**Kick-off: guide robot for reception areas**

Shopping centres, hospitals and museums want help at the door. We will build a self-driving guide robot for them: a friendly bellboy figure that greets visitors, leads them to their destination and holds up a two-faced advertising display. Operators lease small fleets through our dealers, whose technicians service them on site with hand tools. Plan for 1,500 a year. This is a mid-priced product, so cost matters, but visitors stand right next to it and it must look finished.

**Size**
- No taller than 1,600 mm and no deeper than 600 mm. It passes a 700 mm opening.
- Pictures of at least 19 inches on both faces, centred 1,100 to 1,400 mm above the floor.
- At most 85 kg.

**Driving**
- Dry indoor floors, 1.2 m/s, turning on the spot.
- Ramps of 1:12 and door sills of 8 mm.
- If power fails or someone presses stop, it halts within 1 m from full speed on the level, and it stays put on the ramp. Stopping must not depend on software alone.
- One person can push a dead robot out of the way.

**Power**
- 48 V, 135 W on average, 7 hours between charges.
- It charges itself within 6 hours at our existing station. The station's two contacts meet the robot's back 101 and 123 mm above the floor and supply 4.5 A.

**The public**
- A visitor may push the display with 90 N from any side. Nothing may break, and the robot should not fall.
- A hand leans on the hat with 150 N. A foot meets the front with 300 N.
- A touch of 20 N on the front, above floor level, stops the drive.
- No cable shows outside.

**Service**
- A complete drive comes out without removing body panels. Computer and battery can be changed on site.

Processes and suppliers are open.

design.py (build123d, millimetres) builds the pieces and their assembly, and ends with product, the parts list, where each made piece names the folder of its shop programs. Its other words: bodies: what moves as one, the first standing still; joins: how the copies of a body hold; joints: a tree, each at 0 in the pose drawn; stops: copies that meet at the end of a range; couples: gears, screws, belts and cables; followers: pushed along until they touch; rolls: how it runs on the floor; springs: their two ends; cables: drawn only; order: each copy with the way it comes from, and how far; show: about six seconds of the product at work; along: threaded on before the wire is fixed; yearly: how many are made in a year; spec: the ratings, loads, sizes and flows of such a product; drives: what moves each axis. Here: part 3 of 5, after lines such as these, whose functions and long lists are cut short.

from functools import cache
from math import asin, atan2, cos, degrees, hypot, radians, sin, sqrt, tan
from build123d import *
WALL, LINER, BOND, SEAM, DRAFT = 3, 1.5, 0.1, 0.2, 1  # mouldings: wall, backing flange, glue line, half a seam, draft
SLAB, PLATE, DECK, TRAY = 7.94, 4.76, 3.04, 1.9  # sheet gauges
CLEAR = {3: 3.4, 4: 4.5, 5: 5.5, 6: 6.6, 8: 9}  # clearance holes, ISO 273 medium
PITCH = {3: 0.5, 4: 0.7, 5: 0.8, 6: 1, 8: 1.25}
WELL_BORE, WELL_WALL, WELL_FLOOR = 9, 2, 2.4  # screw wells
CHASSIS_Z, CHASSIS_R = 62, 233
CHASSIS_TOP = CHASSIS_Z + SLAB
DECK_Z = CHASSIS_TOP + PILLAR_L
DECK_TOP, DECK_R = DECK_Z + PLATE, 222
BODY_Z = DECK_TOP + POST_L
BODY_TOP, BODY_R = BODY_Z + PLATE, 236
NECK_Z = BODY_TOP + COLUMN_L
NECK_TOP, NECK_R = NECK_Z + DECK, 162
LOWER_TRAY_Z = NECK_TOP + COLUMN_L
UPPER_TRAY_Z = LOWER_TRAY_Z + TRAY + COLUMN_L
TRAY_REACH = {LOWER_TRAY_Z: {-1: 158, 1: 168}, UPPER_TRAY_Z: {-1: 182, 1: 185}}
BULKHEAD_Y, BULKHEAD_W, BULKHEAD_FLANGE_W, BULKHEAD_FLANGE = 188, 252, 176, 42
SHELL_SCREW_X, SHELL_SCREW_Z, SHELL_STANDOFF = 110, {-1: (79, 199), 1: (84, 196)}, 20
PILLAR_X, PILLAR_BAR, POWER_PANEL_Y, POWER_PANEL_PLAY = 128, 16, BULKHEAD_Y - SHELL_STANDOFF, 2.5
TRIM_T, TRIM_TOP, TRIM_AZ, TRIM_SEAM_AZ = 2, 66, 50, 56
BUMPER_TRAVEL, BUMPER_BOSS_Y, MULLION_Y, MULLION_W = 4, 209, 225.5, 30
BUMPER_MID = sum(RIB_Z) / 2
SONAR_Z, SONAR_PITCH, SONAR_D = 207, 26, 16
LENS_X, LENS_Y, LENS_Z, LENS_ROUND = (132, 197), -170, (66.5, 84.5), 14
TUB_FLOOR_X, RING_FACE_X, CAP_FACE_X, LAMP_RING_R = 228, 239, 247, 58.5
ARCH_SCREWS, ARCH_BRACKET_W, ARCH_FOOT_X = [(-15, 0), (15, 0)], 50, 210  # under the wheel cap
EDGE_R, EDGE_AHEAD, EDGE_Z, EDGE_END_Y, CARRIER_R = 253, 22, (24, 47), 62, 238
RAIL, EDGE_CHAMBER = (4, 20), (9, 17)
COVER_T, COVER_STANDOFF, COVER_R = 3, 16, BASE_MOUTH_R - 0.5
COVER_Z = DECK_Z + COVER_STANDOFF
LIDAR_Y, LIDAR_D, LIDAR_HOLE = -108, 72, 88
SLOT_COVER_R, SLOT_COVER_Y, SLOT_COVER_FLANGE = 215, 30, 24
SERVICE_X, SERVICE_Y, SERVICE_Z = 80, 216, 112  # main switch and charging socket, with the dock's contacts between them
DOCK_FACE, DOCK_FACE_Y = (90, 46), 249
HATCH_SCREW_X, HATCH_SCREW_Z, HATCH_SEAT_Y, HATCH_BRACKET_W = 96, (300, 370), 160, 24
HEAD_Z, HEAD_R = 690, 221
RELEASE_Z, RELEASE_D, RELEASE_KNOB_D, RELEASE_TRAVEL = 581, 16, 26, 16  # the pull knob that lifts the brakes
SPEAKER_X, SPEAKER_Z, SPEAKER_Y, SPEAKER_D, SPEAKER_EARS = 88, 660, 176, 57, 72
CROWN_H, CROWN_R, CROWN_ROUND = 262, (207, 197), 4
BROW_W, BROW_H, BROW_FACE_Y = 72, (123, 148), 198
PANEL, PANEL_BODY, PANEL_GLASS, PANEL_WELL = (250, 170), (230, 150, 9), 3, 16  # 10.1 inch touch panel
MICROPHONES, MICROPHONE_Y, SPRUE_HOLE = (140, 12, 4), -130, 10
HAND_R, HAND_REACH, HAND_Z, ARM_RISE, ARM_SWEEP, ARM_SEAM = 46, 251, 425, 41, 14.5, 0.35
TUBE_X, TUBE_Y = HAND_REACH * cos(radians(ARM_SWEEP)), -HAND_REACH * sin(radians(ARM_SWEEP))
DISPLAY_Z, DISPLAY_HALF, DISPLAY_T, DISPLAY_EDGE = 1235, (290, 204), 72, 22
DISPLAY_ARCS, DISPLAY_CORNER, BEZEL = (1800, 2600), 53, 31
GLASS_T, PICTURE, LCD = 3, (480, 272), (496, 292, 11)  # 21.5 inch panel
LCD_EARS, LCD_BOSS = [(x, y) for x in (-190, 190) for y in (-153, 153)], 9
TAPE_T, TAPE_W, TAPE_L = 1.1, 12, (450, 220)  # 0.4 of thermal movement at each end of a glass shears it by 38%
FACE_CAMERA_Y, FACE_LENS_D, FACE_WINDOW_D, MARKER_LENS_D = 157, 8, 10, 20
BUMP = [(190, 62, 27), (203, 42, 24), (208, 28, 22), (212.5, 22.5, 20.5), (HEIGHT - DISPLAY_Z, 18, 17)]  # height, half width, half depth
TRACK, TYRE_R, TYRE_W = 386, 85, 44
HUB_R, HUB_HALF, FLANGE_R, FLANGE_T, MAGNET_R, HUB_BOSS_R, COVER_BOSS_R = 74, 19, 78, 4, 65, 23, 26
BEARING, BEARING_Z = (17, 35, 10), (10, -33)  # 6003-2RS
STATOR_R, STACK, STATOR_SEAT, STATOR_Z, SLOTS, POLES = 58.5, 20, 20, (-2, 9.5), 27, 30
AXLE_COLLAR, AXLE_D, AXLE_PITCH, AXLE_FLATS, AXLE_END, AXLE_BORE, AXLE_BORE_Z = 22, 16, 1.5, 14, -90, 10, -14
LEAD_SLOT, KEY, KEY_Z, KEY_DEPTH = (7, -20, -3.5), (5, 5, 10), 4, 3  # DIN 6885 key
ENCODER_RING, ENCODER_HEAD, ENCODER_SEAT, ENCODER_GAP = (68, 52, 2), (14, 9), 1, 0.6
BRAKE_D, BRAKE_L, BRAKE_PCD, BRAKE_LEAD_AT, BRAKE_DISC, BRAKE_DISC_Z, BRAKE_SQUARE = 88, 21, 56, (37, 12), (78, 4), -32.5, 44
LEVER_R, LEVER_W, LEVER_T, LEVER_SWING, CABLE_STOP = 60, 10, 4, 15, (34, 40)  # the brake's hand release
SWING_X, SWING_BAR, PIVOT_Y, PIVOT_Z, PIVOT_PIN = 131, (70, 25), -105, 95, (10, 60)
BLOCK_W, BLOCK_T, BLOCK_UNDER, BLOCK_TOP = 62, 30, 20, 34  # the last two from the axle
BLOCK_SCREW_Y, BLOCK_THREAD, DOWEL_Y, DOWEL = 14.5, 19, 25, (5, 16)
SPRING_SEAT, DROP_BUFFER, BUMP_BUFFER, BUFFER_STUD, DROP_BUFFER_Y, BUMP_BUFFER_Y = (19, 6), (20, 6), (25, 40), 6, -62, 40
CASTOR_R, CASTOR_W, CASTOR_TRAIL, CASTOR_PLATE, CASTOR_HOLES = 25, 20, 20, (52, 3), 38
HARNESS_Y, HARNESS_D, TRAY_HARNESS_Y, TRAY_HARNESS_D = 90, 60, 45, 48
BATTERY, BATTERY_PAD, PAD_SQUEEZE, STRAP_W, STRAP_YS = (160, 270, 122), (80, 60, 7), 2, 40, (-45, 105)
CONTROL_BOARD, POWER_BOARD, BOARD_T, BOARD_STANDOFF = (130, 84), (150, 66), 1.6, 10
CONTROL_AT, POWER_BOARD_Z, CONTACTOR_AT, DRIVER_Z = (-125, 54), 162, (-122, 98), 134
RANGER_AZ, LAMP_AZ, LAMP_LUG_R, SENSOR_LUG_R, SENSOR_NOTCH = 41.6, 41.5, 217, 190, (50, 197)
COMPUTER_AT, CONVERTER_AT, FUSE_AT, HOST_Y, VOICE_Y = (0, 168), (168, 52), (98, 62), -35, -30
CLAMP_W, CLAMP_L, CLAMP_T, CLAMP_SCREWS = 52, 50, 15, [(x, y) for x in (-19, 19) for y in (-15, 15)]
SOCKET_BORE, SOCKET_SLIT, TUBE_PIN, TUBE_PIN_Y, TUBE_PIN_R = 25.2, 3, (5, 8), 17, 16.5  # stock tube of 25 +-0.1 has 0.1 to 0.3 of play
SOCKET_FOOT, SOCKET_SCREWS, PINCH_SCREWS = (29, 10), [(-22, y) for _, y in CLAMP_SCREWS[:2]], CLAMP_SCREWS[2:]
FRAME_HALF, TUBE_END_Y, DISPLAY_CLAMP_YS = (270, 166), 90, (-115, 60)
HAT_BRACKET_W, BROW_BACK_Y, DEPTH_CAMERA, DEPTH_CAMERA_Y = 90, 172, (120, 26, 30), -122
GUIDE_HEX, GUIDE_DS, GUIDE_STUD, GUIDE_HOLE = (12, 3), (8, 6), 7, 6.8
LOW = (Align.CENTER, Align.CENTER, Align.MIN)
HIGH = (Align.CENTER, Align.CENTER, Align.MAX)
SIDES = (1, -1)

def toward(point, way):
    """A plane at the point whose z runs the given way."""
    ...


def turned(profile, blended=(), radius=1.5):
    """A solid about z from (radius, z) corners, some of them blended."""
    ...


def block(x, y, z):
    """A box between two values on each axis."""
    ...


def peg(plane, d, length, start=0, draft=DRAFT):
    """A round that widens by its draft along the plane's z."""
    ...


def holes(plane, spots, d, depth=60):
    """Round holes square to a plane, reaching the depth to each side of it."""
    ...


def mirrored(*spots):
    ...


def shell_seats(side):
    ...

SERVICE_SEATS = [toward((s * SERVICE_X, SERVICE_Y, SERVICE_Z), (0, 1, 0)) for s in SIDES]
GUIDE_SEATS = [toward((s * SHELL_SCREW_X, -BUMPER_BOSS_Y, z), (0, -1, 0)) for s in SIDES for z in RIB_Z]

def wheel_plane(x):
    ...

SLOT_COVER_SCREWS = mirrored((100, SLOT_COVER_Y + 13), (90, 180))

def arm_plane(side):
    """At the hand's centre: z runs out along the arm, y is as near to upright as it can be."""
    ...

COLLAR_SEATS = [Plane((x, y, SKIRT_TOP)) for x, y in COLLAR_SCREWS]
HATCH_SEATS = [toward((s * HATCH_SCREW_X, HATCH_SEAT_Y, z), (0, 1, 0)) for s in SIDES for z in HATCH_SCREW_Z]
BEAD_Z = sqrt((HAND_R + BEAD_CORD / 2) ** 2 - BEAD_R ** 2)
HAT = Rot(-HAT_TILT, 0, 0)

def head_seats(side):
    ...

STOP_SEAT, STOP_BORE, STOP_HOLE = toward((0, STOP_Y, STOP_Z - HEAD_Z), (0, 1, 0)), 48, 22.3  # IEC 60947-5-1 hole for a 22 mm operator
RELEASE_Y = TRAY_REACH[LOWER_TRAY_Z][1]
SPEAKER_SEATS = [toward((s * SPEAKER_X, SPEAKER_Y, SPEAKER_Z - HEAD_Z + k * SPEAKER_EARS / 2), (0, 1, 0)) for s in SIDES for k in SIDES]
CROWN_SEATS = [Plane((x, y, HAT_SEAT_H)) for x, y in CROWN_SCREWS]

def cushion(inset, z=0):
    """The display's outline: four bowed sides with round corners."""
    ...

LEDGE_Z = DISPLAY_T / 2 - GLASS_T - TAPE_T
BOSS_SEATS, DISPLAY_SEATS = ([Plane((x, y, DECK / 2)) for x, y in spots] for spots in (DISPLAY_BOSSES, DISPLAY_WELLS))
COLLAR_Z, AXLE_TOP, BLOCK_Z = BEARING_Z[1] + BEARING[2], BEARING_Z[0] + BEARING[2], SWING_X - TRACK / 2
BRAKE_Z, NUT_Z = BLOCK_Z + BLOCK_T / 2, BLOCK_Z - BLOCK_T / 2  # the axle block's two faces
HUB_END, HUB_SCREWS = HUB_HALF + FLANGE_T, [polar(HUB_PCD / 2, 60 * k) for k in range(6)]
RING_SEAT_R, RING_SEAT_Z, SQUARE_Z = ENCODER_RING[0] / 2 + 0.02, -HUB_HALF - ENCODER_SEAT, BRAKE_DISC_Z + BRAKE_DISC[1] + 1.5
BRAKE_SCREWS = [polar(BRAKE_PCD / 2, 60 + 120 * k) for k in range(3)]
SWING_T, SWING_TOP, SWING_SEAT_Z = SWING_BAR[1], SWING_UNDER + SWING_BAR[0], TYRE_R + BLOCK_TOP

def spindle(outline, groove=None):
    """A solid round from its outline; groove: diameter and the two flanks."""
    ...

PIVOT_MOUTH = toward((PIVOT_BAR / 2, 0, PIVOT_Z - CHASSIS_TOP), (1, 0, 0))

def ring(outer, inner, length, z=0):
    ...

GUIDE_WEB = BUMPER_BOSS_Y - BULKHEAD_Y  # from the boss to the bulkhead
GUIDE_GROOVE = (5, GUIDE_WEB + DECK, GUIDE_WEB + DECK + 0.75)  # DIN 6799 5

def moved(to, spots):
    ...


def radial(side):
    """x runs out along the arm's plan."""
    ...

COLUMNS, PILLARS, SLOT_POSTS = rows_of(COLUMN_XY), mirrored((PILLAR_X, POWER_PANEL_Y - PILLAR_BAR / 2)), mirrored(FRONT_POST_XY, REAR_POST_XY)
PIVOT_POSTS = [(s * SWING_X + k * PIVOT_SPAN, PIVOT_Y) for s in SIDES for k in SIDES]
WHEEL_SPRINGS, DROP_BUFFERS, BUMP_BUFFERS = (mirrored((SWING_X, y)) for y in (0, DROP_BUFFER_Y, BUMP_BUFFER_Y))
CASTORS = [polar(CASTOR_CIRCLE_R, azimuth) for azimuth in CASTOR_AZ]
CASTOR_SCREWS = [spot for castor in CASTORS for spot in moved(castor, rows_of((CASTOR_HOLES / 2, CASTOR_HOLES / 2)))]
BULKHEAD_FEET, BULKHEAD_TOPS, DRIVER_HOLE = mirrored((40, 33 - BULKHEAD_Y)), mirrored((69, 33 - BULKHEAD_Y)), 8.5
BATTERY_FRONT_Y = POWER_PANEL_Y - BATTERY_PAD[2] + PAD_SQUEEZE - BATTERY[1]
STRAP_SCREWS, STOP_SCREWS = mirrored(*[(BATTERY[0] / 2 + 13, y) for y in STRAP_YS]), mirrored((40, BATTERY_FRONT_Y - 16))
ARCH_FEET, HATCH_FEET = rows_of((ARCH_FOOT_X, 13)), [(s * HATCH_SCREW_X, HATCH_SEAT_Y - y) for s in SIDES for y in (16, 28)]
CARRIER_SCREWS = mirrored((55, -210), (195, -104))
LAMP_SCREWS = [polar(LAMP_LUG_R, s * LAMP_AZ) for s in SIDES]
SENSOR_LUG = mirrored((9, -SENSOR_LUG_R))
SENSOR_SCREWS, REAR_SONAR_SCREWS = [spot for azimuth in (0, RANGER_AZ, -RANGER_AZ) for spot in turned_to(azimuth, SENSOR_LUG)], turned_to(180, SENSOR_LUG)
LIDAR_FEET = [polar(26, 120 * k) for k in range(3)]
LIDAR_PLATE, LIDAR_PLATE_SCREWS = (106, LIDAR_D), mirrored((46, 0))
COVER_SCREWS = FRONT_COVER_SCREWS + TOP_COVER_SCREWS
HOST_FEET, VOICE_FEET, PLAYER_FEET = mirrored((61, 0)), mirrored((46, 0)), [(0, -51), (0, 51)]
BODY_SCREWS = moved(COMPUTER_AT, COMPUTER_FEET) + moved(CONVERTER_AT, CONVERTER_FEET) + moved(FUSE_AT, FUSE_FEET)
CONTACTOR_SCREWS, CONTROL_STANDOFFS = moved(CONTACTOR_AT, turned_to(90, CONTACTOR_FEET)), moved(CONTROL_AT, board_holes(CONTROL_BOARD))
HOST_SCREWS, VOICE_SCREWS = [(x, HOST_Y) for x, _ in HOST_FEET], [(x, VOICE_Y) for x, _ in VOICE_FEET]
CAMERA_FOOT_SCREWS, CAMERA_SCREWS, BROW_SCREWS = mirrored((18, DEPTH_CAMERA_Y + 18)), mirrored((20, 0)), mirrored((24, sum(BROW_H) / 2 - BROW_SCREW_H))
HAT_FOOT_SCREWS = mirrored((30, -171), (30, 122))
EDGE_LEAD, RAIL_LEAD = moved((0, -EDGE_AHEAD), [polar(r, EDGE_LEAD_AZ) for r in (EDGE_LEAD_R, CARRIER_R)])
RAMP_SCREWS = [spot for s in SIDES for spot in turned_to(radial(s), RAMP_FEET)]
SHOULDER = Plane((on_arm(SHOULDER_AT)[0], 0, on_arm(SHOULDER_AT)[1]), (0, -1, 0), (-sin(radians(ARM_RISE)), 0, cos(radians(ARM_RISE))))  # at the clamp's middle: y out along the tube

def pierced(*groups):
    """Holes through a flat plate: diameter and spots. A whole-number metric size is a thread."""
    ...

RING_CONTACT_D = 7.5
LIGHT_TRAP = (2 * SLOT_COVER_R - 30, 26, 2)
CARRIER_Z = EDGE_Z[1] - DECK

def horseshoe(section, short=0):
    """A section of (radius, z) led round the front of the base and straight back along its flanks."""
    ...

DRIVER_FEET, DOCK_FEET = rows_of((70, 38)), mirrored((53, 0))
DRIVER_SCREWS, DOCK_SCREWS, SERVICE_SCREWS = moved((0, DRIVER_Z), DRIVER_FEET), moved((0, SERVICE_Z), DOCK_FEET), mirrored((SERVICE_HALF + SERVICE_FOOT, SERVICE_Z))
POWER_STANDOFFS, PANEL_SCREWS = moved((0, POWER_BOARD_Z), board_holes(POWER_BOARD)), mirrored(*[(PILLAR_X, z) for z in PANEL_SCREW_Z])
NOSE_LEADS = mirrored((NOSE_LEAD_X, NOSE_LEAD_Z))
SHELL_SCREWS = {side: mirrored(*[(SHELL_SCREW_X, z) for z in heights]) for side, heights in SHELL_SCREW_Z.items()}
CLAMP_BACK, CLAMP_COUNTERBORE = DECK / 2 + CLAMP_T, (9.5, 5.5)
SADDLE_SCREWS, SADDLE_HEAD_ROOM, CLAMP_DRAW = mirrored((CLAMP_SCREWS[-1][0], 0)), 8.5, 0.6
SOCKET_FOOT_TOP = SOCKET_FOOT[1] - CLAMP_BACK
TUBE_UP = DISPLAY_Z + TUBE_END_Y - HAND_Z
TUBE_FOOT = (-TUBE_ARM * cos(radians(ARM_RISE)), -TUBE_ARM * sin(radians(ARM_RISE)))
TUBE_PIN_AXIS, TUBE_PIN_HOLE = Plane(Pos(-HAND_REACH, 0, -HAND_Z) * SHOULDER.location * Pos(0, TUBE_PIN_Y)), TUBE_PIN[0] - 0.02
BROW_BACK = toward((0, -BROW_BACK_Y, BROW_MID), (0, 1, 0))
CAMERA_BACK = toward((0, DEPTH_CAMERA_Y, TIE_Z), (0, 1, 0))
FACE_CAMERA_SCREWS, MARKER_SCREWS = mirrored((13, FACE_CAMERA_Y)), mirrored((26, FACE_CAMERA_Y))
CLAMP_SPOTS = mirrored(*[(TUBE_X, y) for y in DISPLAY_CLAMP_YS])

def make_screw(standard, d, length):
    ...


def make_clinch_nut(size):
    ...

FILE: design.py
@cache
def make_grommet(sheet, hole):
    """Pushed in from above, until its lip opens under the sheet."""
    r, bore, lip, flange = hole / 2, hole / 2 - 2.5, hole / 2 + hole / 32, hole / 2 + 3
    return turned([(bore, -1.5), (r - 0.5, -1.5), (lip, 0), (r, 0), (r, sheet), (flange, sheet), (flange, sheet + 1.5), (bore, sheet + 1.5)])

@cache
def make_clip(groove, outer, t):
    """DIN 6799, open toward +x."""
    with BuildPart() as clip:
        with BuildSketch():
            Circle(outer / 2)
            Circle(groove / 2, mode=Mode.SUBTRACT)
            Rectangle(outer, 0.82 * groove, align=(Align.MIN, Align.CENTER), mode=Mode.SUBTRACT)
        extrude(amount=t)
    return clip.part


@cache
def make_key():
    with BuildPart() as key:
        with BuildSketch(Plane.XZ.offset(KEY_DEPTH - STATOR_SEAT / 2)), Locations((0, KEY_Z)):
            SlotOverall(KEY[2], KEY[0], rotation=90)
        extrude(amount=-KEY[1])
    return key.part


# ---------------------------------------------------------------- bought units

TERMINAL_Y, ENCODER_R = 17, sum(ENCODER_RING[:2]) / 4


@cache
def make_stator():
    with BuildPart() as stator:
        with BuildSketch():
            Circle(41)
            with PolarLocations(48, SLOTS):
                Rectangle(18, 5)
            with PolarLocations(STATOR_R - 1.2, SLOTS):
                Rectangle(2, 11)
            Circle(36, mode=Mode.SUBTRACT)
        extrude(amount=STACK / 2, both=True)
        with PolarLocations(49, SLOTS):  # the coils
            Box(13, 8.8, STACK + 8)
        add(turned([(STATOR_SEAT / 2, STATOR_Z[0]), (36.5, STATOR_Z[0]), (36.5, 2), (16, 2), (13.5, STATOR_Z[1] - 0.5), (11.4, STATOR_Z[1] - 0.5), (11.4, STATOR_Z[1]), (STATOR_SEAT / 2, STATOR_Z[1])]))
        add(block((-7, 7), (TERMINAL_Y, 25), (-14, STATOR_Z[0])))  # terminals and Hall board
        add(block((-KEY[0] / 2, KEY[0] / 2), (0, STATOR_SEAT / 2 + 2.3), STATOR_Z), mode=Mode.SUBTRACT)
        with Locations((0, ENCODER_R, STATOR_Z[0])):  # the seat of the encoder's head
            Box(*[v + BOND for v in ENCODER_HEAD], ENCODER_SEAT, align=LOW, mode=Mode.SUBTRACT)
    return stator.part


@cache
def make_magnet_ring():
    with BuildPart() as rotor:
        with BuildSketch():
            Circle(MAGNET_R - 0.03)
            Circle(MAGNET_R - 3, mode=Mode.SUBTRACT)
            with PolarLocations(STATOR_R + 2.3, POLES):
                Rectangle(3.4, 11)
        extrude(amount=STACK / 2 + 1, both=True)
    return rotor.part


@cache
def make_encoder_head():
    with BuildPart() as head:
        with BuildSketch(Plane.XY.offset(STATOR_Z[0] + ENCODER_SEAT)), Locations((0, ENCODER_R)):
            Rectangle(*ENCODER_HEAD)
        extrude(amount=RING_SEAT_Z + ENCODER_RING[2] + ENCODER_GAP - STATOR_Z[0] - ENCODER_SEAT)
    return head.part


LEVER_Z, LEVER_BORE = BRAKE_Z + LEVER_T, BRAKE_D - 8


@cache
def make_brake_body():
    """Magnet, springs, armature and back plate; it is centred on the axle's sleeve, and has a stop for a release cable on either side."""
    bore, room, low, high = COVER_BOSS_R + 2, BRAKE_DISC[0] / 2 + 1, BRAKE_DISC_Z - 0.1, BRAKE_DISC_Z + BRAKE_DISC[1] + 0.1
    pilot, floor, top = AXLE_COLLAR / 2 + 0.05, BEARING_Z[1] - 3, BRAKE_Z + BRAKE_L
    with BuildPart() as body:
        with BuildSketch(Plane.XZ):
            Polygon((pilot, BRAKE_Z), (BRAKE_D / 2, BRAKE_Z), (BRAKE_D / 2, top), (bore, top), (bore, high), (room, high), (room, low), (bore, low), (bore, floor), (pilot, floor), align=None)
        revolve(axis=Axis.Z)
        add([block([s * x for x in CABLE_STOP], (0, LEVER_R + 6), (BRAKE_Z, BRAKE_Z + 3 * LEVER_T)) for s in SIDES])
        add([ring(BRAKE_D + 0.4, LEVER_BORE - 0.2, LEVER_T + 0.2, LEVER_Z - 0.1), *holes(Plane.XY.offset(BRAKE_Z), BRAKE_SCREWS, 4, 7)], mode=Mode.SUBTRACT)
        add(holes(Plane.YZ, [(LEVER_R, LEVER_Z + LEVER_T / 2)], 3), mode=Mode.SUBTRACT)
    return body.part


@cache
def make_brake_lever():
    """Turned either way, its ramps lift the armature; the brake's own springs turn it back."""
    with BuildPart() as lever:
        with BuildSketch(Plane.XY.offset(LEVER_Z)):
            Circle(BRAKE_D / 2)
            with Locations((0, LEVER_R / 2)):
                SlotCenterToCenter(LEVER_R, LEVER_W, rotation=90)
            Circle(LEVER_BORE / 2, mode=Mode.SUBTRACT)
        extrude(amount=LEVER_T)
    return lever.part


@cache
def make_brake_disc():
    with BuildPart() as disc:
        with BuildSketch(Plane.XY.offset(BRAKE_DISC_Z)):
            Circle(BRAKE_DISC[0] / 2)
            RectangleRounded(BRAKE_SQUARE + 0.1, BRAKE_SQUARE + 0.1, 7, mode=Mode.SUBTRACT)
        extrude(amount=BRAKE_DISC[1])
    return disc.part


@cache
def make_bump_buffer():
    with BuildPart() as buffer:
        Cylinder(BUMP_BUFFER[0] / 2, BUMP_BUFFER[1], align=HIGH)
        Cylinder(3, 7, align=HIGH, mode=Mode.SUBTRACT)
    return buffer.part


@cache
def make_studded(size):
    """A round pad on z = 0, with its M6 stud pointing down."""
    return spindle([(3, -BUFFER_STUD), (3, 0), (size[0] / 2, 0), (size[0] / 2, size[1])])


CASTOR_RACE_Z = CHASSIS_Z - 8


@cache
def make_castor_plate():
    with BuildPart() as plate:
        with BuildSketch(Plane.XY.offset(CHASSIS_Z)):
            RectangleRounded(CASTOR_PLATE[0], CASTOR_PLATE[0], 5)
            with GridLocations(CASTOR_HOLES, CASTOR_HOLES, 2, 2):
                Circle(CLEAR[5] / 2, mode=Mode.SUBTRACT)
        extrude(amount=-CASTOR_PLATE[1])
        add(spindle([(4, CASTOR_RACE_Z - 5), (7, CASTOR_RACE_Z - 5), (7, CASTOR_RACE_Z - 3.1), (4, CASTOR_RACE_Z - 3.1), (4, CASTOR_RACE_Z), (17, CASTOR_RACE_Z), (18, CHASSIS_Z - 1)][1:]))
    return plate.part


@cache
def make_castor_fork():
    top = CASTOR_RACE_Z - 0.05
    with BuildPart() as fork:
        with BuildSketch(Plane.YZ):
            Polygon((-12, top - 1), (CASTOR_TRAIL - 5, CASTOR_R - 4), (CASTOR_TRAIL + 6, CASTOR_R), (12, top - 1), align=None)
            with Locations((CASTOR_TRAIL, CASTOR_R)):
                Circle(7)
        extrude(amount=CASTOR_W / 2 + 3, both=True)
        add(block((-CASTOR_W / 2 - 0.3, CASTOR_W / 2 + 0.3), (-50, 50), (0, top)), mode=Mode.SUBTRACT)
        add([ring(37, 8.1, 2.95, top - 2.95), peg(toward((-CASTOR_W / 2 - 1, CASTOR_TRAIL, CASTOR_R), (1, 0, 0)), 6, CASTOR_W + 2, draft=0)])
    return fork.part


@cache
def make_castor_wheel():
    with BuildPart() as wheel:
        Cylinder(CASTOR_R, CASTOR_W)
        fillet(wheel.edges().filter_by(GeomType.CIRCLE), 4)
        Cylinder(3.04, CASTOR_W, mode=Mode.SUBTRACT)
    return wheel.part


@cache
def make_case(size, feet=(), hole=0, fins=0):
    """A boxed unit on z = 0, with a lug under each screw."""
    with BuildPart() as case:
        with BuildSketch():
            RectangleRounded(*size[:2], 3)
        extrude(amount=size[2])
        if fins:
            with Locations((0, 0, size[2])), GridLocations(8, 0, fins, 1):
                Box(4, size[1], 5, align=HIGH, mode=Mode.SUBTRACT)
        for x, y in feet:
            with BuildSketch(), Locations((x, y)):
                RectangleRounded(*((18, 12) if abs(x) > size[0] / 2 else (12, 18)), 2)
            extrude(amount=LUG)
        if feet:
            add(holes(Plane.XY, feet, hole, LUG), mode=Mode.SUBTRACT)
    return case.part


LUG = 2
DRIVER, CONTACTOR, COMPUTER, CONVERTER, FUSE_BOX = (128, 97, 31), (46, 38, 42), (134, 84, 42), (66, 74, 32), (56, 52, 44)
HOST, VOICE, PLAYER = (112, 76, 20), (82, 56, 12), (130, 92, 12)
LIDAR_H = 44


@cache
def make_lidar():
    r = LIDAR_D / 2
    with BuildPart() as lidar:
        add(spindle([(r, 0), (r, 15), (r - 4, 18), (r - 5, LIDAR_H - 5), (r - 3, LIDAR_H - 4), (r - 4, LIDAR_H)]))
        add(holes(Plane.XY, LIDAR_FEET, 3, 6), mode=Mode.SUBTRACT)
    return lidar.part


def range_sensor(width, face, lug=LUG, hole=CLEAR[3]):
    """A sensor that hangs before the deck's rim from a lug on top of it."""
    with BuildPart() as sensor:
        add([block((-width / 2, width / 2), (-face, -DECK_R - 1), (SONAR_Z - 10, SONAR_Z + 10)), block((-15, 15), (-DECK_R - 2, 6 - SENSOR_LUG_R), (DECK_TOP, DECK_TOP + lug))])
        add(holes(Plane.XY.offset(DECK_TOP), SENSOR_LUG, hole, 5), mode=Mode.SUBTRACT)
    return sensor.part


TAPPED_LUG = 4  # the rear sonar's, which is screwed from below


@cache
def make_sonar(*lug):
    with BuildPart() as sonar:
        add(range_sensor(46, 236, *lug))
        add([toward((s * SONAR_PITCH / 2, -236, SONAR_Z), (0, -1, 0)) * turned([(0, 0), (SONAR_D / 2, 0), (SONAR_D / 2, 13), (SONAR_D / 2 - 1.5, 13), (3, 10), (0, 10)]) for s in SIDES])
    return sonar.part


@cache
def make_ranger():
    return range_sensor(40, 244)


@cache
def make_lamp():
    with BuildPart() as lamp:
        add([block((-20, 20), (-233, -225), (CHASSIS_TOP, LENS_Z[1])), block((-5, 5), (-226, 5 - LAMP_LUG_R), (CHASSIS_TOP, CHASSIS_TOP + LUG))])
        add(holes(Plane.XY.offset(CHASSIS_TOP), [(0, -LAMP_LUG_R)], CLEAR[3], 5), mode=Mode.SUBTRACT)
    return lamp.part


@cache
def make_lamp_ring():
    with BuildPart() as lamps:
        add(ring(2 * LAMP_RING_R + 10, 2 * LAMP_RING_R - 10, BOARD_T))
        with Locations((0, 0, BOARD_T)), PolarLocations(LAMP_RING_R, 24):
            Box(5, 5, 1.6, align=LOW)
    return lamps.part


RING_CONTACT_BODY = (11, 7)


@cache
def make_ring_contact():
    """Its sprung pins meet three pads on the back of a lamp ring, so an arch comes off with no lead to pull. z = 0 is the bracket's inner face."""
    (d, deep), r, reach = RING_CONTACT_BODY, RING_CONTACT_D / 2 - 0.1, TRAY + TRIM_T + BOND
    return spindle([(d / 2, -deep), (d / 2, 0), (r, 0), (r, TRAY + 0.05), (r + 0.5, TRAY + 0.05), (r - 0.5, reach)])


@cache
def make_safety_edge():
    """The black ring at the floor: a rubber switching edge, which a touch squeezes against the rail."""
    middle = Pos((CARRIER_R + BOND + EDGE_R) / 2, sum(EDGE_Z) / 2)
    with BuildSketch() as section, Locations(middle):
        Rectangle(EDGE_R - CARRIER_R - BOND, EDGE_Z[1] - EDGE_Z[0])
        fillet(section.vertices().group_by(Axis.X)[-1], 5)
    with BuildPart() as edge:
        add(horseshoe(section.sketch))
        with BuildSketch(mode=Mode.PRIVATE) as chamber, Locations(middle):
            RectangleRounded(*EDGE_CHAMBER, 3)
        add(horseshoe(chamber.sketch, 3), mode=Mode.SUBTRACT)
    return edge.part


SWITCH_DEEP = 20


@cache
def make_bumper_switch():
    """Panel-mount plunger switch; z = 0 is the bulkhead's inner face."""
    with BuildPart() as switch:
        Box(18, 30, SWITCH_DEEP, align=HIGH)
        Cylinder(6, 12, align=LOW)
        add(peg(Plane.XY, 8.1, 12, 8 - BUMPER_TRAVEL, 0), mode=Mode.SUBTRACT)
    return switch.part


@cache
def make_switch_plunger():
    return spindle([(4, 8), (4, GUIDE_WEB + DECK)])


DOCK_DEEP, DOCK_LUG, CONTACT, CONTACT_SUNK = DOCK_FACE_Y - SERVICE_Y, 3, (70, 12, 3), 1.5
CONTACTS = [(0, 11 * k) for k in SIDES]


@cache
def make_dock_block():
    with BuildPart() as dock:
        with BuildSketch():
            RectangleRounded(*DOCK_FACE, 5)
        extrude(amount=DOCK_DEEP)
        with BuildSketch(Plane.XY.offset(DOCK_DEEP)), Locations(*CONTACTS):
            RectangleRounded(*CONTACT[:2], 2)
        extrude(amount=-CONTACT_SUNK, mode=Mode.SUBTRACT)
        add(holes(Plane.XY.offset(DOCK_DEEP), mirrored((20, 0)), 6, 2), mode=Mode.SUBTRACT)  # two eyes for the dock's infrared beams
        Box(2 * DOCK_FEET[0][0] + 14, 16, DOCK_LUG, align=LOW)
        add(holes(Plane.XY, DOCK_FEET, CLEAR[4], 5), mode=Mode.SUBTRACT)
    return dock.part


@cache
def make_dock_contact():
    with BuildPart() as contact:
        with BuildSketch():
            RectangleRounded(*CONTACT[:2], 2)
        extrude(amount=CONTACT[2])
    return contact.part


SERVICE_DEEP, STOP_DEEP, STOP_TRAVEL = 26, 38, 4


@cache
def make_main_switch():
    return spindle([(9.5, -SERVICE_DEEP), (9.5, 0), (11.5, 0), (11, 2), (8, 2), (8, 3)])


@cache
def make_charge_socket():
    with BuildPart() as socket:
        add(spindle([(9.5, -SERVICE_DEEP), (9.5, 0), (11.5, 0), (11.5, 2), (9.5, 2), (9.5, 7)]))
        add(peg(Plane.XY, 15, 12, -5, 0), mode=Mode.SUBTRACT)
        with Locations((0, 0, -5)), PolarLocations(4, 3):
            Cylinder(1.2, 9, align=LOW)
    return socket.part


@cache
def make_stop_switch():
    return turned([(0, -STOP_DEEP), (11, -STOP_DEEP), (11, 0), (21, 0), (21, 2), (15, 3), (14, 9), (6.05, 9), (6.05, -STOP_TRAVEL), (0, -STOP_TRAVEL)])


@cache
def make_stop_button():
    with BuildPart() as button:
        add(spindle([(6, 0), (6, 9 + STOP_TRAVEL), (20, 9 + STOP_TRAVEL), (20, 24)]))
        fillet(button.edges().sort_by(Axis.Z)[-1], 6)
    return button.part


RELEASE_DEEP, RELEASE_NOSE, RELEASE_STEM, RELEASE_WIRE_X = 40, 16, 6, 3.5


@cache
def make_release_housing():
    """A quarter turn locks its knob when that is pulled out, and a contact opens as soon as it moves. z = 0 is the tray's outer face."""
    r, stem, room = RELEASE_D / 2, RELEASE_STEM / 2 + 0.05, RELEASE_STEM - 0.9
    with BuildPart() as housing:
        add(turned([(0, -RELEASE_DEEP), (r, -RELEASE_DEEP), (r, 0), (r + 3, 0), (r + 3, 3), (r - 3, 3), (r - 3, RELEASE_NOSE), (stem, RELEASE_NOSE),
                    (stem, 0), (room, 0), (room, -RELEASE_TRAVEL - 4), (0, -RELEASE_TRAVEL - 4)]))
        add(holes(Plane.XY.offset(-RELEASE_DEEP), mirrored((RELEASE_WIRE_X, 0)), 2, RELEASE_DEEP - RELEASE_TRAVEL), mode=Mode.SUBTRACT)
    return housing.part


@cache
def make_release_knob():
    r, stem, head = RELEASE_KNOB_D / 2, RELEASE_STEM / 2, RELEASE_STEM - 1
    return turned([(0, -RELEASE_TRAVEL - 3), (head, -RELEASE_TRAVEL - 3), (head, -RELEASE_TRAVEL), (stem, -RELEASE_TRAVEL), (stem, RELEASE_NOSE), (r, RELEASE_NOSE), (r, RELEASE_NOSE + 10), (0, RELEASE_NOSE + 10)],
                  [(r, RELEASE_NOSE), (r, RELEASE_NOSE + 10)], 3)


@cache
def make_speaker():
    r = SPEAKER_D / 2
    with BuildPart() as speaker:
        add(turned([(0, -22), (16, -22), (16, -13), (r - 3, -1.5), (r, -1.5), (r, 0), (r - 4, 0), (8, -8), (0, -6)]))
        for k in SIDES:
            add(block((-5, 5), (k * (r - 2), k * (SPEAKER_EARS / 2 + 4)), (-1.5, 0)))
        add(holes(Plane.XY, [(0, k * SPEAKER_EARS / 2) for k in SIDES], CLEAR[3], 5), mode=Mode.SUBTRACT)
    return speaker.part


def camera(size, lenses, screws):
    """Its back lies on z = 0, and it looks along -z."""
    with BuildPart() as unit:
        with BuildSketch():
            RectangleRounded(size[0], size[2], 2)
        extrude(amount=-size[1])
        for x, d in lenses:
            add(Pos(x, 0, -size[1]) * turned([(0, 0.4), (d / 4, 0.8), (d / 3, 2), (d / 2, 2), (d / 2 + 1, 0), (0, 0)]), mode=Mode.SUBTRACT)
        if screws:
            add(holes(Plane.XY, screws, 3, 6), mode=Mode.SUBTRACT)
    return unit.part


@cache
def make_depth_camera():
    return camera(DEPTH_CAMERA, [(-42, 12), (0, 9), (42, 12)], CAMERA_SCREWS)


@cache
def make_brow_camera():
    """A lug stands up from its back, and is screwed from the front."""
    x, y = BROW_SCREWS[0]
    with BuildPart() as unit:
        add(camera((BROW_W, BROW_FACE_Y - BROW_BACK_Y, BROW_H[1] - BROW_H[0]), [(-27, 12), (0, 5), (27, 12)], []))
        add(block((-x - 6, x + 6), (y - 5, 0), (-LUG, 0)))
        add(pierced((CLEAR[3], BROW_SCREWS)), mode=Mode.SUBTRACT)
    return unit.part


@cache
def make_touch_panel():
    with BuildPart() as panel:
        with BuildSketch():
            RectangleRounded(*PANEL, 7.5)
        extrude(amount=-PANEL_GLASS)
        with BuildSketch():
            RectangleRounded(*PANEL_BODY[:2], 7)
        extrude(amount=-PANEL_GLASS - PANEL_BODY[2])
    return panel.part


LCD_FACE_Z, LCD_EAR_Z = LEDGE_Z - WALL - BOND, LEDGE_Z - WALL - LCD_BOSS


@cache
def make_lcd():
    with BuildPart() as lcd:
        with Locations((0, 0, LCD_FACE_Z)):
            Box(*LCD, align=HIGH)
        add([block((x - 8, x + 8), (0.9 * y, 1.03 * y), (LCD_EAR_Z - 1, LCD_EAR_Z)) for x, y in LCD_EARS])
        add(pierced((CLEAR[3], LCD_EARS)), mode=Mode.SUBTRACT)
    return lcd.part


@cache
def make_tape(length):
    with BuildPart() as tape:
        Box(length, TAPE_W, TAPE_T, align=LOW)
    return tape.part


@cache
def make_glass(lens=False):
    with BuildPart() as glass:
        extrude(cushion(BEZEL), GLASS_T, dir=(0, 0, 1))
        if lens:
            add(pierced((FACE_WINDOW_D, [(0, FACE_CAMERA_Y)])), mode=Mode.SUBTRACT)
    return glass.part


@cache
def make_face_camera():
    """Its barrel ends level with the ledge, a tape's thickness behind the glass."""
    with BuildPart() as unit:
        Box(34, 14, LUG, align=LOW)
        Box(16, 14, 16, align=LOW)
        Cylinder(FACE_LENS_D / 2, LEDGE_Z - DECK / 2, align=LOW)
        add(pierced((CLEAR[3], [(x, 0) for x, _ in FACE_CAMERA_SCREWS])), mode=Mode.SUBTRACT)
    return unit.part


@cache
def make_marker_camera():
    """Looks up through the bump, at markers on the ceiling."""
    with BuildPart() as unit:
        add(block((-13, 13), (FRAME_HALF[1] + 1, 192), (-13, 13)))
        add([block((s * 12, s * 32), (FRAME_HALF[1] + 1, 176), (DECK / 2, DECK / 2 + LUG)) for s in SIDES] + [block((s * 20, s * 32), (150, 170), (DECK / 2, DECK / 2 + LUG)) for s in SIDES])
        add(peg(toward((0, 192, 0), (0, 1, 0)), MARKER_LENS_D, BUMP[-1][0] - 192.5, draft=0))
        add(pierced((CLEAR[3], MARKER_SCREWS)), mode=Mode.SUBTRACT)
    return unit.part


# ---------------------------------------------------------------- where the copies stand

UP, DOWN, AHEAD, BACK = (0, 0, 1), (0, 0, -1), (0, -1, 0), (0, 1, 0)
FLIP = Rot(180, 0, 0)


def level(spots, z, way=UP):
    return [toward((x, y, z), way).location for x, y in spots]


def upright(spots, y, way):
    return [toward((x, y, z), way).location for x, z in spots]


def within(frames, places):
    return [frame * place for frame in frames for place in places]


def lifted(seats, by, frame=Location()):
    return [frame * seat.location * Pos(0, 0, by) for seat in seats]


HEAD = Pos(0, 0, HEAD_Z)
HAT_AT = HEAD * HAT
WHEELS = [Plane((s * TRACK / 2, 0, TYRE_R), (0, s, 0), (s, 0, 0)).location for s in SIDES]
BLOCKS, PIVOT_POSTS_AT = within(WHEELS, [Pos(0, 0, BLOCK_Z)]), [Pos(x, y, CHASSIS_TOP) * Rot(0, 0, turn) for (x, y), turn in zip(PIVOT_POSTS, (180, 0) * 2)]
RELEASE_SEAT = toward((0, RELEASE_Y, RELEASE_Z), BACK)
FLANKS, RADIALS = [Location(), Rot(0, 0, 180)], [Rot(0, 0, radial(s)) for s in SIDES]
SHOULDERS = within(RADIALS, [SHOULDER.location])
FACES = [Pos(0, TUBE_Y, DISPLAY_Z) * turn * Rot(90, 0, 0) for turn in FLANKS]
GUIDES = [seat.location * FLIP for seat in GUIDE_SEATS]
WEB_Y, PANEL_BACK_Y = BULKHEAD_Y - DECK, POWER_PANEL_Y + DECK  # the bulkhead's inner face, and the power panel's outer one
SWITCHES = upright(mirrored((SHELL_SCREW_X, BUMPER_MID)), -WEB_Y, AHEAD)
CONTROL_Z, POWER_Y, COVER_TOP, BATTERY_MID_Z = BODY_Z + BOARD_STANDOFF, POWER_PANEL_Y + BOARD_STANDOFF, COVER_Z + COVER_T, CHASSIS_TOP + BATTERY[2] / 2
LOWER_TRAY_TOP, UPPER_TRAY_TOP = LOWER_TRAY_Z + TRAY, UPPER_TRAY_Z + TRAY
DISPLAY_CLAMPS, DISPLAY_SADDLES = (within([face], level(CLAMP_SPOTS, 0)) for face in FACES)
TUBES = within(RADIALS, [Pos(HAND_REACH, 0, HAND_Z)])
TUBE_ENDS = [toward((0, 0, TUBE_UP), DOWN), toward((TUBE_FOOT[0], 0, TUBE_FOOT[1]), (-TUBE_FOOT[0], 0, -TUBE_FOOT[1]))]
AXLE_WASHER, AXLE_NUT, RING_CONTACT_X = (30, 17, 3), (AXLE_D, 24, 8), TUB_FLOOR_X - TRIM_T - TRAY
TAPE_X, TAPE_Y = (v / 2 + TAPE_W / 2 + 2 for v in PICTURE)

AT = {
    "Chassis": [Pos(0, 0, CHASSIS_Z)], "Upper deck": [Pos(0, 0, DECK_Z)], "Body deck": [Pos(0, 0, BODY_Z)], "Neck plate": [Pos(0, 0, NECK_Z)],
    "Lower tray": [Pos(0, 0, LOWER_TRAY_Z)], "Upper tray": [Pos(0, 0, UPPER_TRAY_Z)], "Covers": [Pos(0, 0, COVER_Z)], "Slot cover": [Pos(0, 0, COVER_TOP)],
    "Edge carrier": [Pos(0, 0, CARRIER_Z)], "Carrier spacer": level(CARRIER_SCREWS, EDGE_Z[1]),
    "Battery": [Pos(0, BATTERY_FRONT_Y + BATTERY[1] / 2, CHASSIS_TOP)], "Battery pad": upright([(0, BATTERY_MID_Z)], POWER_PANEL_Y, AHEAD),
    "Battery strap": [Pos(0, y, CHASSIS_TOP) for y in STRAP_YS], "Battery stop": [Pos(0, 0, CHASSIS_TOP)],
    "Pillar": level(PILLARS, CHASSIS_TOP), "Pivot nut": level(PIVOT_POSTS, CHASSIS_Z, DOWN), "Slot post": level(SLOT_POSTS, DECK_TOP),
    "Column": [at for z in (BODY_TOP, NECK_TOP, LOWER_TRAY_TOP) for at in level(COLUMNS, z)], "Column nut": level(COLUMNS, UPPER_TRAY_TOP),
    "Swing arm": level(mirrored((SWING_X, 0)), 0), "Pivot pin": [toward((s * SWING_X - PIVOT_PIN[1] / 2, PIVOT_Y, PIVOT_Z), (1, 0, 0)).location for s in SIDES],
    "Pivot bush": within(PIVOT_POSTS_AT, lifted([PIVOT_MOUTH], 0)), "Block dowel": within(BLOCKS, upright(mirrored((DOWEL_Y, 0)), BLOCK_TOP - DOWEL[1] / 2, BACK)),
    "Spring seat": level(WHEEL_SPRINGS, SWING_TOP) + level(WHEEL_SPRINGS, DECK_Z, DOWN), "Wheel spring": level(WHEEL_SPRINGS, SWING_TOP),
    "Drop buffer": level(DROP_BUFFERS, CHASSIS_TOP), "Bump buffer": level(BUMP_BUFFERS, DECK_Z),
    "Axle sleeve": within(WHEELS, [Pos(0, 0, BRAKE_Z)]), "Axle washer": within(WHEELS, [Pos(0, 0, NUT_Z) * FLIP]), "Axle nut": within(WHEELS, [Pos(0, 0, NUT_Z - AXLE_WASHER[2]) * FLIP]),
    "Bearing": within(WHEELS, [Pos(0, 0, z) for z in BEARING_Z]), "Encoder ring": within(WHEELS, [Pos(0, 0, RING_SEAT_Z)]),
    "Castor": level(CASTORS, 0), "Castor wheel": [toward((x, y + CASTOR_TRAIL, CASTOR_R), (1, 0, 0)).location for x, y in CASTORS],
    "Bumper rib": [Location(), Pos(0, 0, 2 * BUMPER_MID) * Rot(0, 180, 0)], "Guide insert": GUIDES, "Bumper spring": within(GUIDES, [Pos(0, 0, GUIDE_HEX[1])]),
    "Guide clip": within(GUIDES, [Pos(0, 0, GUIDE_GROOVE[1])]), "Switch nut": within(SWITCHES, [Pos(0, 0, DECK)]),
    "Lamp ring": within(FLANKS, lifted([wheel_plane(TUB_FLOOR_X)], BOND)), "Wheel cap": within(FLANKS, lifted([wheel_plane(TUB_FLOOR_X)], 0)),
    "Ring contact": within(FLANKS, [wheel_plane(RING_CONTACT_X).location * Pos(0, LAMP_RING_R)]),
    "Ranger": [Rot(0, 0, s * RANGER_AZ) for s in SIDES], "Lamp": [Rot(0, 0, s * LAMP_AZ) for s in SIDES], "Lidar": [Pos(0, LIDAR_Y, DECK_Z)], "Lidar plate": [Pos(0, LIDAR_Y, DECK_Z - DECK)],
    "Light trap": [Pos(0, SLOT_COVER_Y, COVER_TOP) * Rot(90 + DRAFT, 0, 0) * Pos(0, LIGHT_TRAP[1] / 2 + 1, BOND)],
    "Motor driver": upright([(0, DRIVER_Z)], -WEB_Y, BACK), "Contactor": [Pos(*CONTACTOR_AT, CHASSIS_TOP) * Rot(0, 0, 90)], "Power board": upright([(0, POWER_BOARD_Z)], POWER_Y, BACK),
    "Control board": level([CONTROL_AT], CONTROL_Z), "Dock block": upright([(0, SERVICE_Z)], SERVICE_Y, BACK),
    "Dock contact": upright(moved((0, SERVICE_Z), CONTACTS), DOCK_FACE_Y - CONTACT_SUNK, BACK),
    "Board standoff": level(CONTROL_STANDOFFS, BODY_Z) + upright(POWER_STANDOFFS, POWER_PANEL_Y, BACK), "Cover standoff": level(COVER_SCREWS + SLOT_COVER_SCREWS, DECK_Z),
    "Shell standoff": upright(SHELL_SCREWS[1], POWER_PANEL_Y, BACK),
    "Main switch": lifted(SERVICE_SEATS[:1], 0), "Charge socket": lifted(SERVICE_SEATS[1:], 0), "Service nut": lifted(SERVICE_SEATS, -TRAY - 3),
    "Deck grommet": level([(0, HARNESS_Y)], DECK_Z) + level([(0, HARNESS_Y)], BODY_Z), "Tray grommet": [Pos(0, TRAY_HARNESS_Y, z) for z in TRAY_REACH],
    "Chassis grommet": level([EDGE_LEAD], CHASSIS_Z), "Carrier grommet": level([EDGE_LEAD], CARRIER_Z), "Nose grommet": upright(NOSE_LEADS, -WEB_Y, AHEAD),
    "Computer": level([COMPUTER_AT], BODY_TOP), "Converter": level([CONVERTER_AT], BODY_TOP), "Fuse box": level([FUSE_AT], BODY_TOP),
    "Hatch bracket": level(mirrored((HATCH_SCREW_X, 0)), 0), "Panel host": [Pos(0, HOST_Y, LOWER_TRAY_TOP)], "Voice board": [Pos(0, VOICE_Y, UPPER_TRAY_TOP)],
    "Tube": TUBES, "Tube bush": within(TUBES, lifted(TUBE_ENDS, 0.5)), "Tube pin": within(TUBES, lifted([TUBE_PIN_AXIS], TUBE_PIN_R - TUBE_PIN[1])), "Arm": [arm_plane(s).location for s in SIDES],
    "Hand ring": within(TUBES, [Pos(0, 0, BEAD_Z)]),

    "Shell insert": within(lifted(shell_seats(-1), 0) + lifted(head_seats(-1), 0, HEAD) + lifted(BOSS_SEATS, 0, FACES[0]), [FLIP]), "Speaker insert": within(lifted(SPEAKER_SEATS, 0, HEAD), [FLIP]),
    "Microphone bar": [HAT_AT * Pos(0, MICROPHONE_Y, CROWN_H - WALL - BOND) * FLIP],
    "Depth camera": [CAMERA_BACK.location], "Brow camera": [HAT_AT * BROW_BACK.location], "Touch panel": [HAT_AT * Pos(0, 0, CROWN_H)],
    "Stop switch": lifted([STOP_SEAT], WELL_FLOOR, HEAD), "Stop nut": lifted([STOP_SEAT], -4, HEAD), "Speaker": upright(mirrored((SPEAKER_X, SPEAKER_Z)), SPEAKER_Y, BACK),
    "Release": lifted([RELEASE_SEAT], 0), "Release nut": lifted([RELEASE_SEAT], -TRAY - 3),
    "Long tape": within(FACES, [Pos(0, s * TAPE_Y, LEDGE_Z) for s in SIDES]), "Short tape": within(FACES, [Pos(s * TAPE_X, 0, LEDGE_Z) * Rot(0, 0, 90) for s in SIDES]),
    "Glass": within(FACES, [Pos(0, 0, LEDGE_Z + TAPE_T)]), "Media player": [FACES[0] * Pos(0, 0, DECK / 2)], "Face camera": [FACES[0] * Pos(0, FACE_CAMERA_Y, DECK / 2)],
}

# Screws: standard, size, length and places
# Machine screws, studs and nuts are set with a liquid thread lock, which adds nothing to their torque and is not drawn
# Where it counts, the torque is: axle nut 40 N m, block screws 18 N m, pivot nuts 8 N m, pinch screws 6 N m, clamp screws 2 N m.
SCREWS = {
    "Castor screw": ("ISO7380", 5, 10, level(CASTOR_SCREWS, CHASSIS_Z - CASTOR_PLATE[1], DOWN)),
    "Brake screw": ("ISO4762", 4, 35, within(WHEELS, level(BRAKE_SCREWS, NUT_Z, DOWN))),
    "Block screw": ("ISO4762", 8, 70, within(BLOCKS, upright(mirrored((BLOCK_SCREW_Y, 0)), -BLOCK_UNDER, AHEAD))),
    "Hub screw": ("ISO7380", 4, 12, within(WHEELS, level(HUB_SCREWS, -HUB_END, DOWN))),
    "Foot screw": ("ISO7380", 6, 16, level(PILLARS, CHASSIS_Z, DOWN)),
    "Deck screw": ("ISO7380", 6, 16, level(PILLARS + PIVOT_POSTS, DECK_TOP)),
    "Buffer screw": ("ISO7380", 6, 10, level(BUMP_BUFFERS, DECK_TOP)),
    "Post screw": ("ISO7380", 6, 16, level(SLOT_POSTS, DECK_Z, DOWN)),
    "Body screw": ("ISO7380", 6, 16, level(SLOT_POSTS, BODY_TOP)),
    "Bulkhead foot screw": ("ISO7380", 5, 14, level(BULKHEAD_FEET, CHASSIS_Z, DOWN)),
    "Bulkhead top screw": ("ISO4762", 4, 8, level(BULKHEAD_TOPS, DECK_Z - DECK, DOWN)),
    "Strap screw": ("ISO4762", 5, 10, level(STRAP_SCREWS, CHASSIS_TOP + TRAY) + level(STOP_SCREWS, CHASSIS_TOP + DECK)),
    "Panel screw": ("ISO4762", 5, 14, upright(PANEL_SCREWS, PANEL_BACK_Y, BACK)),
    "Service bracket screw": ("ISO4762", 4, 8, upright(SERVICE_SCREWS, PANEL_BACK_Y + TRAY, BACK)),
    "Carrier screw": ("ISO7380", 5, 25, level(CARRIER_SCREWS, CARRIER_Z, DOWN)),
    "Driver screw": ("ISO4762", 4, 8, upright(DRIVER_SCREWS, LUG - WEB_Y, BACK)),
    "Contactor screw": ("ISO4762", 4, 8, level(CONTACTOR_SCREWS, CHASSIS_TOP + LUG)),
    "Dock screw": ("ISO4762", 4, 8, upright(DOCK_SCREWS, SERVICE_Y + DOCK_LUG, BACK)),
    "Control screw": ("ISO7380", 3, 6, level(CONTROL_STANDOFFS, CONTROL_Z + BOARD_T)),
    "Power screw": ("ISO7380", 3, 6, upright(POWER_STANDOFFS, POWER_Y + BOARD_T, BACK)),
    "Lamp screw": ("ISO7380", 3, 6, level(LAMP_SCREWS, CHASSIS_TOP + LUG)),
    "Sensor screw": ("ISO7380", 3, 6, level(SENSOR_SCREWS, DECK_TOP + LUG)),
    "Rear sonar screw": ("ISO7380", 3, 8, level(REAR_SONAR_SCREWS, DECK_Z, DOWN)),
    "Lidar screw": ("ISO7380", 3, 8, within(AT["Lidar plate"], level(LIDAR_FEET, 0, DOWN))),
    "Lidar plate screw": ("ISO7380", 4, 8, within(AT["Lidar plate"], level(LIDAR_PLATE_SCREWS, 0, DOWN))),
    "Cover screw": ("ISO7380", 3, 8, level(COVER_SCREWS, COVER_TOP)),
    "Slot cover screw": ("ISO7380", 3, 12, level(SLOT_COVER_SCREWS, COVER_TOP + WALL)),
    "Base front screw": ("ISO4762", 4, 10, upright(SHELL_SCREWS[-1], -WEB_Y, BACK)),
    "Base rear screw": ("ISO7380", 4, 8, lifted(shell_seats(1), WELL_FLOOR)),
    "Arch foot screw": ("ISO7380", 4, 6, level(ARCH_FEET, DECK_TOP + TRAY)),
    "Arch screw": ("ISO7380", 4, 6, within(AT["Wheel cap"], level(ARCH_SCREWS, 0))),
    "Column screw": ("ISO4762", 8, 20, level(COLUMNS, BODY_Z, DOWN)),
    "Ramp foot screw": ("ISO7380", 6, 14, level(RAMP_SCREWS, BODY_TOP + PLATE)),
    "Unit screw": ("ISO4762", 4, 6, level(BODY_SCREWS, BODY_TOP + LUG)),
    "Hatch foot screw": ("ISO4762", 4, 8, level(HATCH_FEET, BODY_TOP + DECK)),
    "Hatch screw": ("ISO7380", 4, 8, lifted(HATCH_SEATS, WELL_FLOOR)),
    "Socket screw": ("ISO4762", 6, 20, within(SHOULDERS, level(SOCKET_SCREWS, SOCKET_FOOT_TOP))),
    "Pinch screw": ("ISO4762", 6, 45, within(SHOULDERS, level(PINCH_SCREWS, CLAMP_BACK))),
    "Collar screw": ("ISO7380", 4, 12, lifted(COLLAR_SEATS, WELL_FLOOR)),
    "Camera screw": ("ISO7380", 3, 6, within(AT["Depth camera"], level(CAMERA_SCREWS, TRAY))),
    "Camera foot screw": ("ISO7380", 4, 8, level(CAMERA_FOOT_SCREWS, NECK_TOP + TRAY)),
    "Host screw": ("ISO7380", 3, 6, level(HOST_SCREWS, LOWER_TRAY_TOP + LUG)),
    "Voice screw": ("ISO7380", 3, 6, level(VOICE_SCREWS, UPPER_TRAY_TOP + LUG)),
    "Hat foot screw": ("ISO7380", 4, 8, level(HAT_FOOT_SCREWS, UPPER_TRAY_TOP + DECK)),
    "Face screw": ("ISO4762", 4, 10, within(lifted(head_seats(-1), -TRAY, HEAD), [FLIP])),
    "Head rear screw": ("ISO7380", 4, 8, lifted(head_seats(1), WELL_FLOOR, HEAD)),
    "Speaker screw": ("ISO7380", 3, 6, within(lifted(SPEAKER_SEATS, -1.5, HEAD), [FLIP])),
    "Brow screw": ("ISO7380", 3, 8, within(AT["Brow camera"], level(BROW_SCREWS, -LUG, DOWN))),
    "Crown screw": ("ISO7380", 4, 8, lifted(CROWN_SEATS, WELL_FLOOR, HAT_AT)),
    "Clamp screw": ("ISO4762", 5, 25, within(DISPLAY_CLAMPS, level(CLAMP_SCREWS, CLAMP_BACK - CLAMP_COUNTERBORE[1]))),
    "Saddle screw": ("ISO7380", 4, 12, within(DISPLAY_CLAMPS, level(SADDLE_SCREWS, DECK / 2))),
    "Frame screw": ("ISO7380", 3, 8, within(FACES[:1], level(PLAYER_FEET + FACE_CAMERA_SCREWS + MARKER_SCREWS, DECK / 2 + LUG))),
    "LCD screw": ("TAPPING", 2.9, 9.5, within(FACES, level(LCD_EARS, LCD_EAR_Z - 1, DOWN))),
    "Display front screw": ("ISO4762", 4, 10, within(lifted(BOSS_SEATS, -DECK, FACES[0]), [FLIP])),
    "Display rear screw": ("ISO7380", 4, 8, lifted(DISPLAY_SEATS, WELL_FLOOR, FACES[1])),
}

# Sheet that is thinner than its screw's diameter has a clinch nut: all that the screw clamps down to the nut, and the sheet of each screw
NUTS = {
    "Bulkhead foot": (SLAB + DECK, ["Front bulkhead-1"] * 2), "Driver": (LUG + DECK, ["Front bulkhead-1"] * 4), "Service bracket": (TRAY + DECK, ["Power panel-1"] * 2),
    "Dock": (DOCK_LUG + TRAY, ["Service bracket-1"] * 2), "Arch": (TRIM_T + TRAY, ["Arch bracket-1"] * 2 + ["Arch bracket-2"] * 2),
    "Ramp foot": (2 * PLATE, ["Body deck-1"] * 8), "Hatch": (WELL_FLOOR + DECK, ["Hatch bracket-1"] * 2 + ["Hatch bracket-2"] * 2),
    **{name: (grip + PLATE, ["Shoulder ramp-1"] * 2 + ["Shoulder ramp-2"] * 2) for name, grip in (("Socket", SOCKET_FOOT[1]), ("Pinch", 2 * CLAMP_BACK))},
    "Collar": (WELL_FLOOR + WALL + DECK, ["Neck plate-1"] * 4), "Camera foot": (TRAY + DECK, ["Neck plate-1"] * 2),
    "Host": (LUG + TRAY, ["Lower tray-1"] * 2), "Voice": (LUG + TRAY, ["Upper tray-1"] * 2), "Hat foot": (DECK + TRAY, ["Upper tray-1"] * 4),
    "Head rear": (WELL_FLOOR + TRAY, ["Lower tray-1"] * 2 + ["Upper tray-1"] * 2), "Crown": (WELL_FLOOR + DECK, ["Hat bracket-1"] * 4), "Brow": (LUG + DECK, ["Hat bracket-1"] * 2),
    "Frame": (LUG + DECK, ["Display frame-1"] * 6), "Display rear": (WELL_FLOOR + DECK, ["Display frame-1"] * 4),
}
AT.update({f"{name} nut": within(SCREWS[f"{name} screw"][3], [Pos(0, 0, -grip) * FLIP]) for name, (grip, _) in NUTS.items()})


def nuts(name):
    return [at * make_clinch_nut(SCREWS[f"{name} screw"][1]) for at in AT[f"{name} nut"]]


def screws(name):
    standard, d, length, places = SCREWS[name]
    return [at * make_screw(standard, d, length) for at in places]


# ---------------------------------------------------------------- the product

WHITE, PEARL, CHARCOAL, GREY, BLACK = "#e9eaec paint", "#d9dadd paint", "#3b3c41 paint", "#6e6f73 plastic", "#141417 plastic"
POWDER = "#2a2b2e paint"


def made(name, material, finish):
    return {name: {"folder": name.lower().replace(" ", "_"), "material": material, "finish": finish}}


def unit(name, what, finish, grams, material="ABS", **more):
    return {name: {"bought": what, "finish": finish, "material": material, "grams": grams, **more}}


def thread(d, pitch, start, end, male=False):
    return {"male": male, "d": d, "pitch": pitch, "from": list(start), "to": list(end)}


def blind(spots, depth):
    return [thread(3, 0.5, (x, y, 0), (x, y, depth)) for x, y in spots]


MADE = [
    *[(name, "mild steel S235", POWDER) for name in ("Chassis", "Upper deck", "Body deck", "Neck plate", "Front bulkhead", "Power panel", "Shoulder ramp")],
    *[(name, "steel DC01", "zinc steel") for name in ("Lower tray", "Upper tray", "Hat bracket", "Camera bracket", "Arch bracket", "Hatch bracket", "Service bracket", "Battery strap", "Battery stop", "Lidar plate")],
    *[(name, "stainless steel 304", "stainless steel") for name in ("Edge carrier", "Edge rail", "Bumper spring")], ("Tube", "stainless steel 304", "chrome"),
    *[(name, "free-cutting steel 11SMnPb30", "zinc steel") for name in ("Slot post", "Guide pin")],
    ("Axle", "steel C45", "steel"), ("Wheel spring", "spring steel", "blackened steel"), ("Display frame", "aluminium 5052-H32", "aluminium"),
    *[(name, "aluminium 6061-T6", "aluminium") for name in ("Column", "Pillar", "Pivot post", "Swing arm", "Axle block")], *[(name, "aluminium A356", "aluminium") for name in ("Hub", "Hub cover")],
    *[(name, "aluminium 6063-T6", "aluminium") for name in ("Shoulder socket", "Display clamp", "Display saddle")],
    *[(name, "ABS", WHITE) for name in ("Face shell", "Head rear", "Display front", "Display rear", "Port cover", "Hand", "Sleeve")],
    *[(name, "ABS", PEARL) for name in ("Base front", "Base rear", "Bumper", "Wheel cap", "Slot cover")],
    *[(name, "ABS", CHARCOAL) for name in ("Skirt", "Hatch", "Collar", "Hat crown")],
    ("Lower trim", "ABS", GREY), ("Wheel arch", "ABS", GREY), ("Bow tie", "PC", "#7c7d82 translucent plastic"), ("Light ring", "PC", "#2fd04a plastic"),
    ("Hat band", "ABS", BLACK), *[(name, "PC", BLACK) for name in ("Right eye", "Left eye", "Smile")],
    ("Right lens", "PC", "#5c1a1f plastic"), ("Left lens", "PC", "#5c1a1f plastic"), *[(name, "acrylic", BLACK) for name in ("Top cover", "Front cover")],
    ("Bumper rib", "rubber EPDM", "#e4e4e2 rubber"), ("Tyre", "rubber NR", "black rubber"), ("Light trap", "foam", "black foam"),
    ("Control board", "FR4", "green plastic"), ("Power board", "FR4", "green plastic"),
]
MOTOR = "frameless outer-rotor hub motor kit 48 V 150 W, 27 slots, 30 poles, Hall sensors"
ENCODER, CASTOR = "magnetic ring encoder 1024 lines 5 V", "swivel castor 50 mm, polyurethane, plate 52 x 52, 40 kg"
BRAKE = "spring-applied brake 4 N m with hand release lever, released by 12 V 12 W, held off by 3 W"
RELEASE = "twist-lock pull control, 16 mm stroke, with two Bowden cables 5 x 660 and a normally closed contact 1 A"
LIMIT, STOP = "plunger microswitch M12, normally closed, 5 A, 1 mm pretravel, 4 mm overtravel", "emergency stop switch 22 mm, 2 NC 5 A, latching, twist release"
DOCK = "docking contact block, 2 poles, 60 V 10 A, with two infrared receivers for the dock's beams"
STEEL = "mild steel S235"
UNITS = [
    unit("Stator", MOTOR, "copper", 1450, "copper"), unit("Magnet ring", MOTOR, "steel", 380, STEEL),
    unit("Encoder head", ENCODER, BLACK, 6), unit("Encoder ring", ENCODER, "blackened steel", 18, STEEL), unit("Axle key", "parallel key DIN 6885 A 5 x 5 x 10", "steel", 2, "steel C45"),
    unit("Brake body", BRAKE, "zinc steel", 560, STEEL, threads=[thread(4, PITCH[4], (x, y, BRAKE_Z), (x, y, BRAKE_Z + 7)) for x, y in BRAKE_SCREWS]), unit("Brake disc", BRAKE, "#4a4038 plastic", 40, "bakelite"),
    unit("Brake lever", BRAKE, "zinc steel", 35, STEEL), unit("Axle sleeve", "bearing spacer 22 x 17.1 x 14", "steel", 17, STEEL),
    unit("Release housing", RELEASE, "zinc steel", 60, STEEL, threads=[thread(RELEASE_D, 1, (0, 0, 0), (0, 0, -12), True)]), unit("Release knob", RELEASE, "yellow plastic", 15, "PA6"),
    unit("Release nut", "panel nut M16 x 1", "chrome", 2.5, "brass C360", threads=[thread(RELEASE_D, 1, (0, 0, 0), (0, 0, 3))]),
    unit("Pivot bush", "flanged plain bearing, PTFE-lined steel, 10 x 12 x 12, flange 18", "steel", 4, STEEL),
    *[unit(name, f"{what} {size[0]} x {size[1]}, M6 stud", finish, 5, material, threads=[thread(6, PITCH[6], (0, 0, 0), (0, 0, -BUFFER_STUD), True)])
      for name, what, size, finish, material in (("Drop buffer", "rubber buffer", DROP_BUFFER, "black rubber", "rubber"), ("Spring seat", "plastic glide", SPRING_SEAT, BLACK, "PA6"))],
    unit("Bump buffer", "rubber buffer 25 x 40, bonded M6 nut", "black rubber", 28, "rubber", threads=[thread(6, PITCH[6], (0, 0, 0), (0, 0, -7))]),
    unit("Castor plate", CASTOR, "zinc steel", 95, STEEL), unit("Castor fork", CASTOR, "zinc steel", 60, STEEL), unit("Castor wheel", CASTOR, "#3a3a3c plastic", 45, "PA6"),
    unit("Battery", "LiFePO4 battery pack 48 V 20 Ah 960 Wh, with protection board, balancer, thermistor and a charge gauge on CAN", "#24508f plastic", 8800, "ABS V0"),
    unit("Battery pad", "self-adhesive foam pad 80 x 60 x 7", "black foam", 4, "foam"),
    unit("Motor driver", "two-channel hub servo driver 48 V, 2 x 15 A, CAN, 12 V logic supply, two stop inputs, forward-enable input", "#202225 paint", 480, "aluminium 6061-T6"),
    unit("Contactor", "two-pole DC contactor 60 V 30 A, coil 12 V 2 W, with mirror contact", BLACK, 140, "PBT-GF30 V0"),
    unit("Dock block", DOCK, BLACK, 150, "PBT-GF30 V0"), unit("Dock contact", DOCK, "brass", 21, "brass C260"),
    unit("Main switch", "latching push switch 19 mm, 60 V DC 20 A", "stainless steel", 35, "stainless steel 304", threads=[thread(19, 1, (0, 0, 0), (0, 0, -14), True)]),
    unit("Charge socket", "charging socket GX20, 3 poles, 60 V 10 A", "chrome", 25, "zinc", threads=[thread(19, 1, (0, 0, 0), (0, 0, -14), True)]),
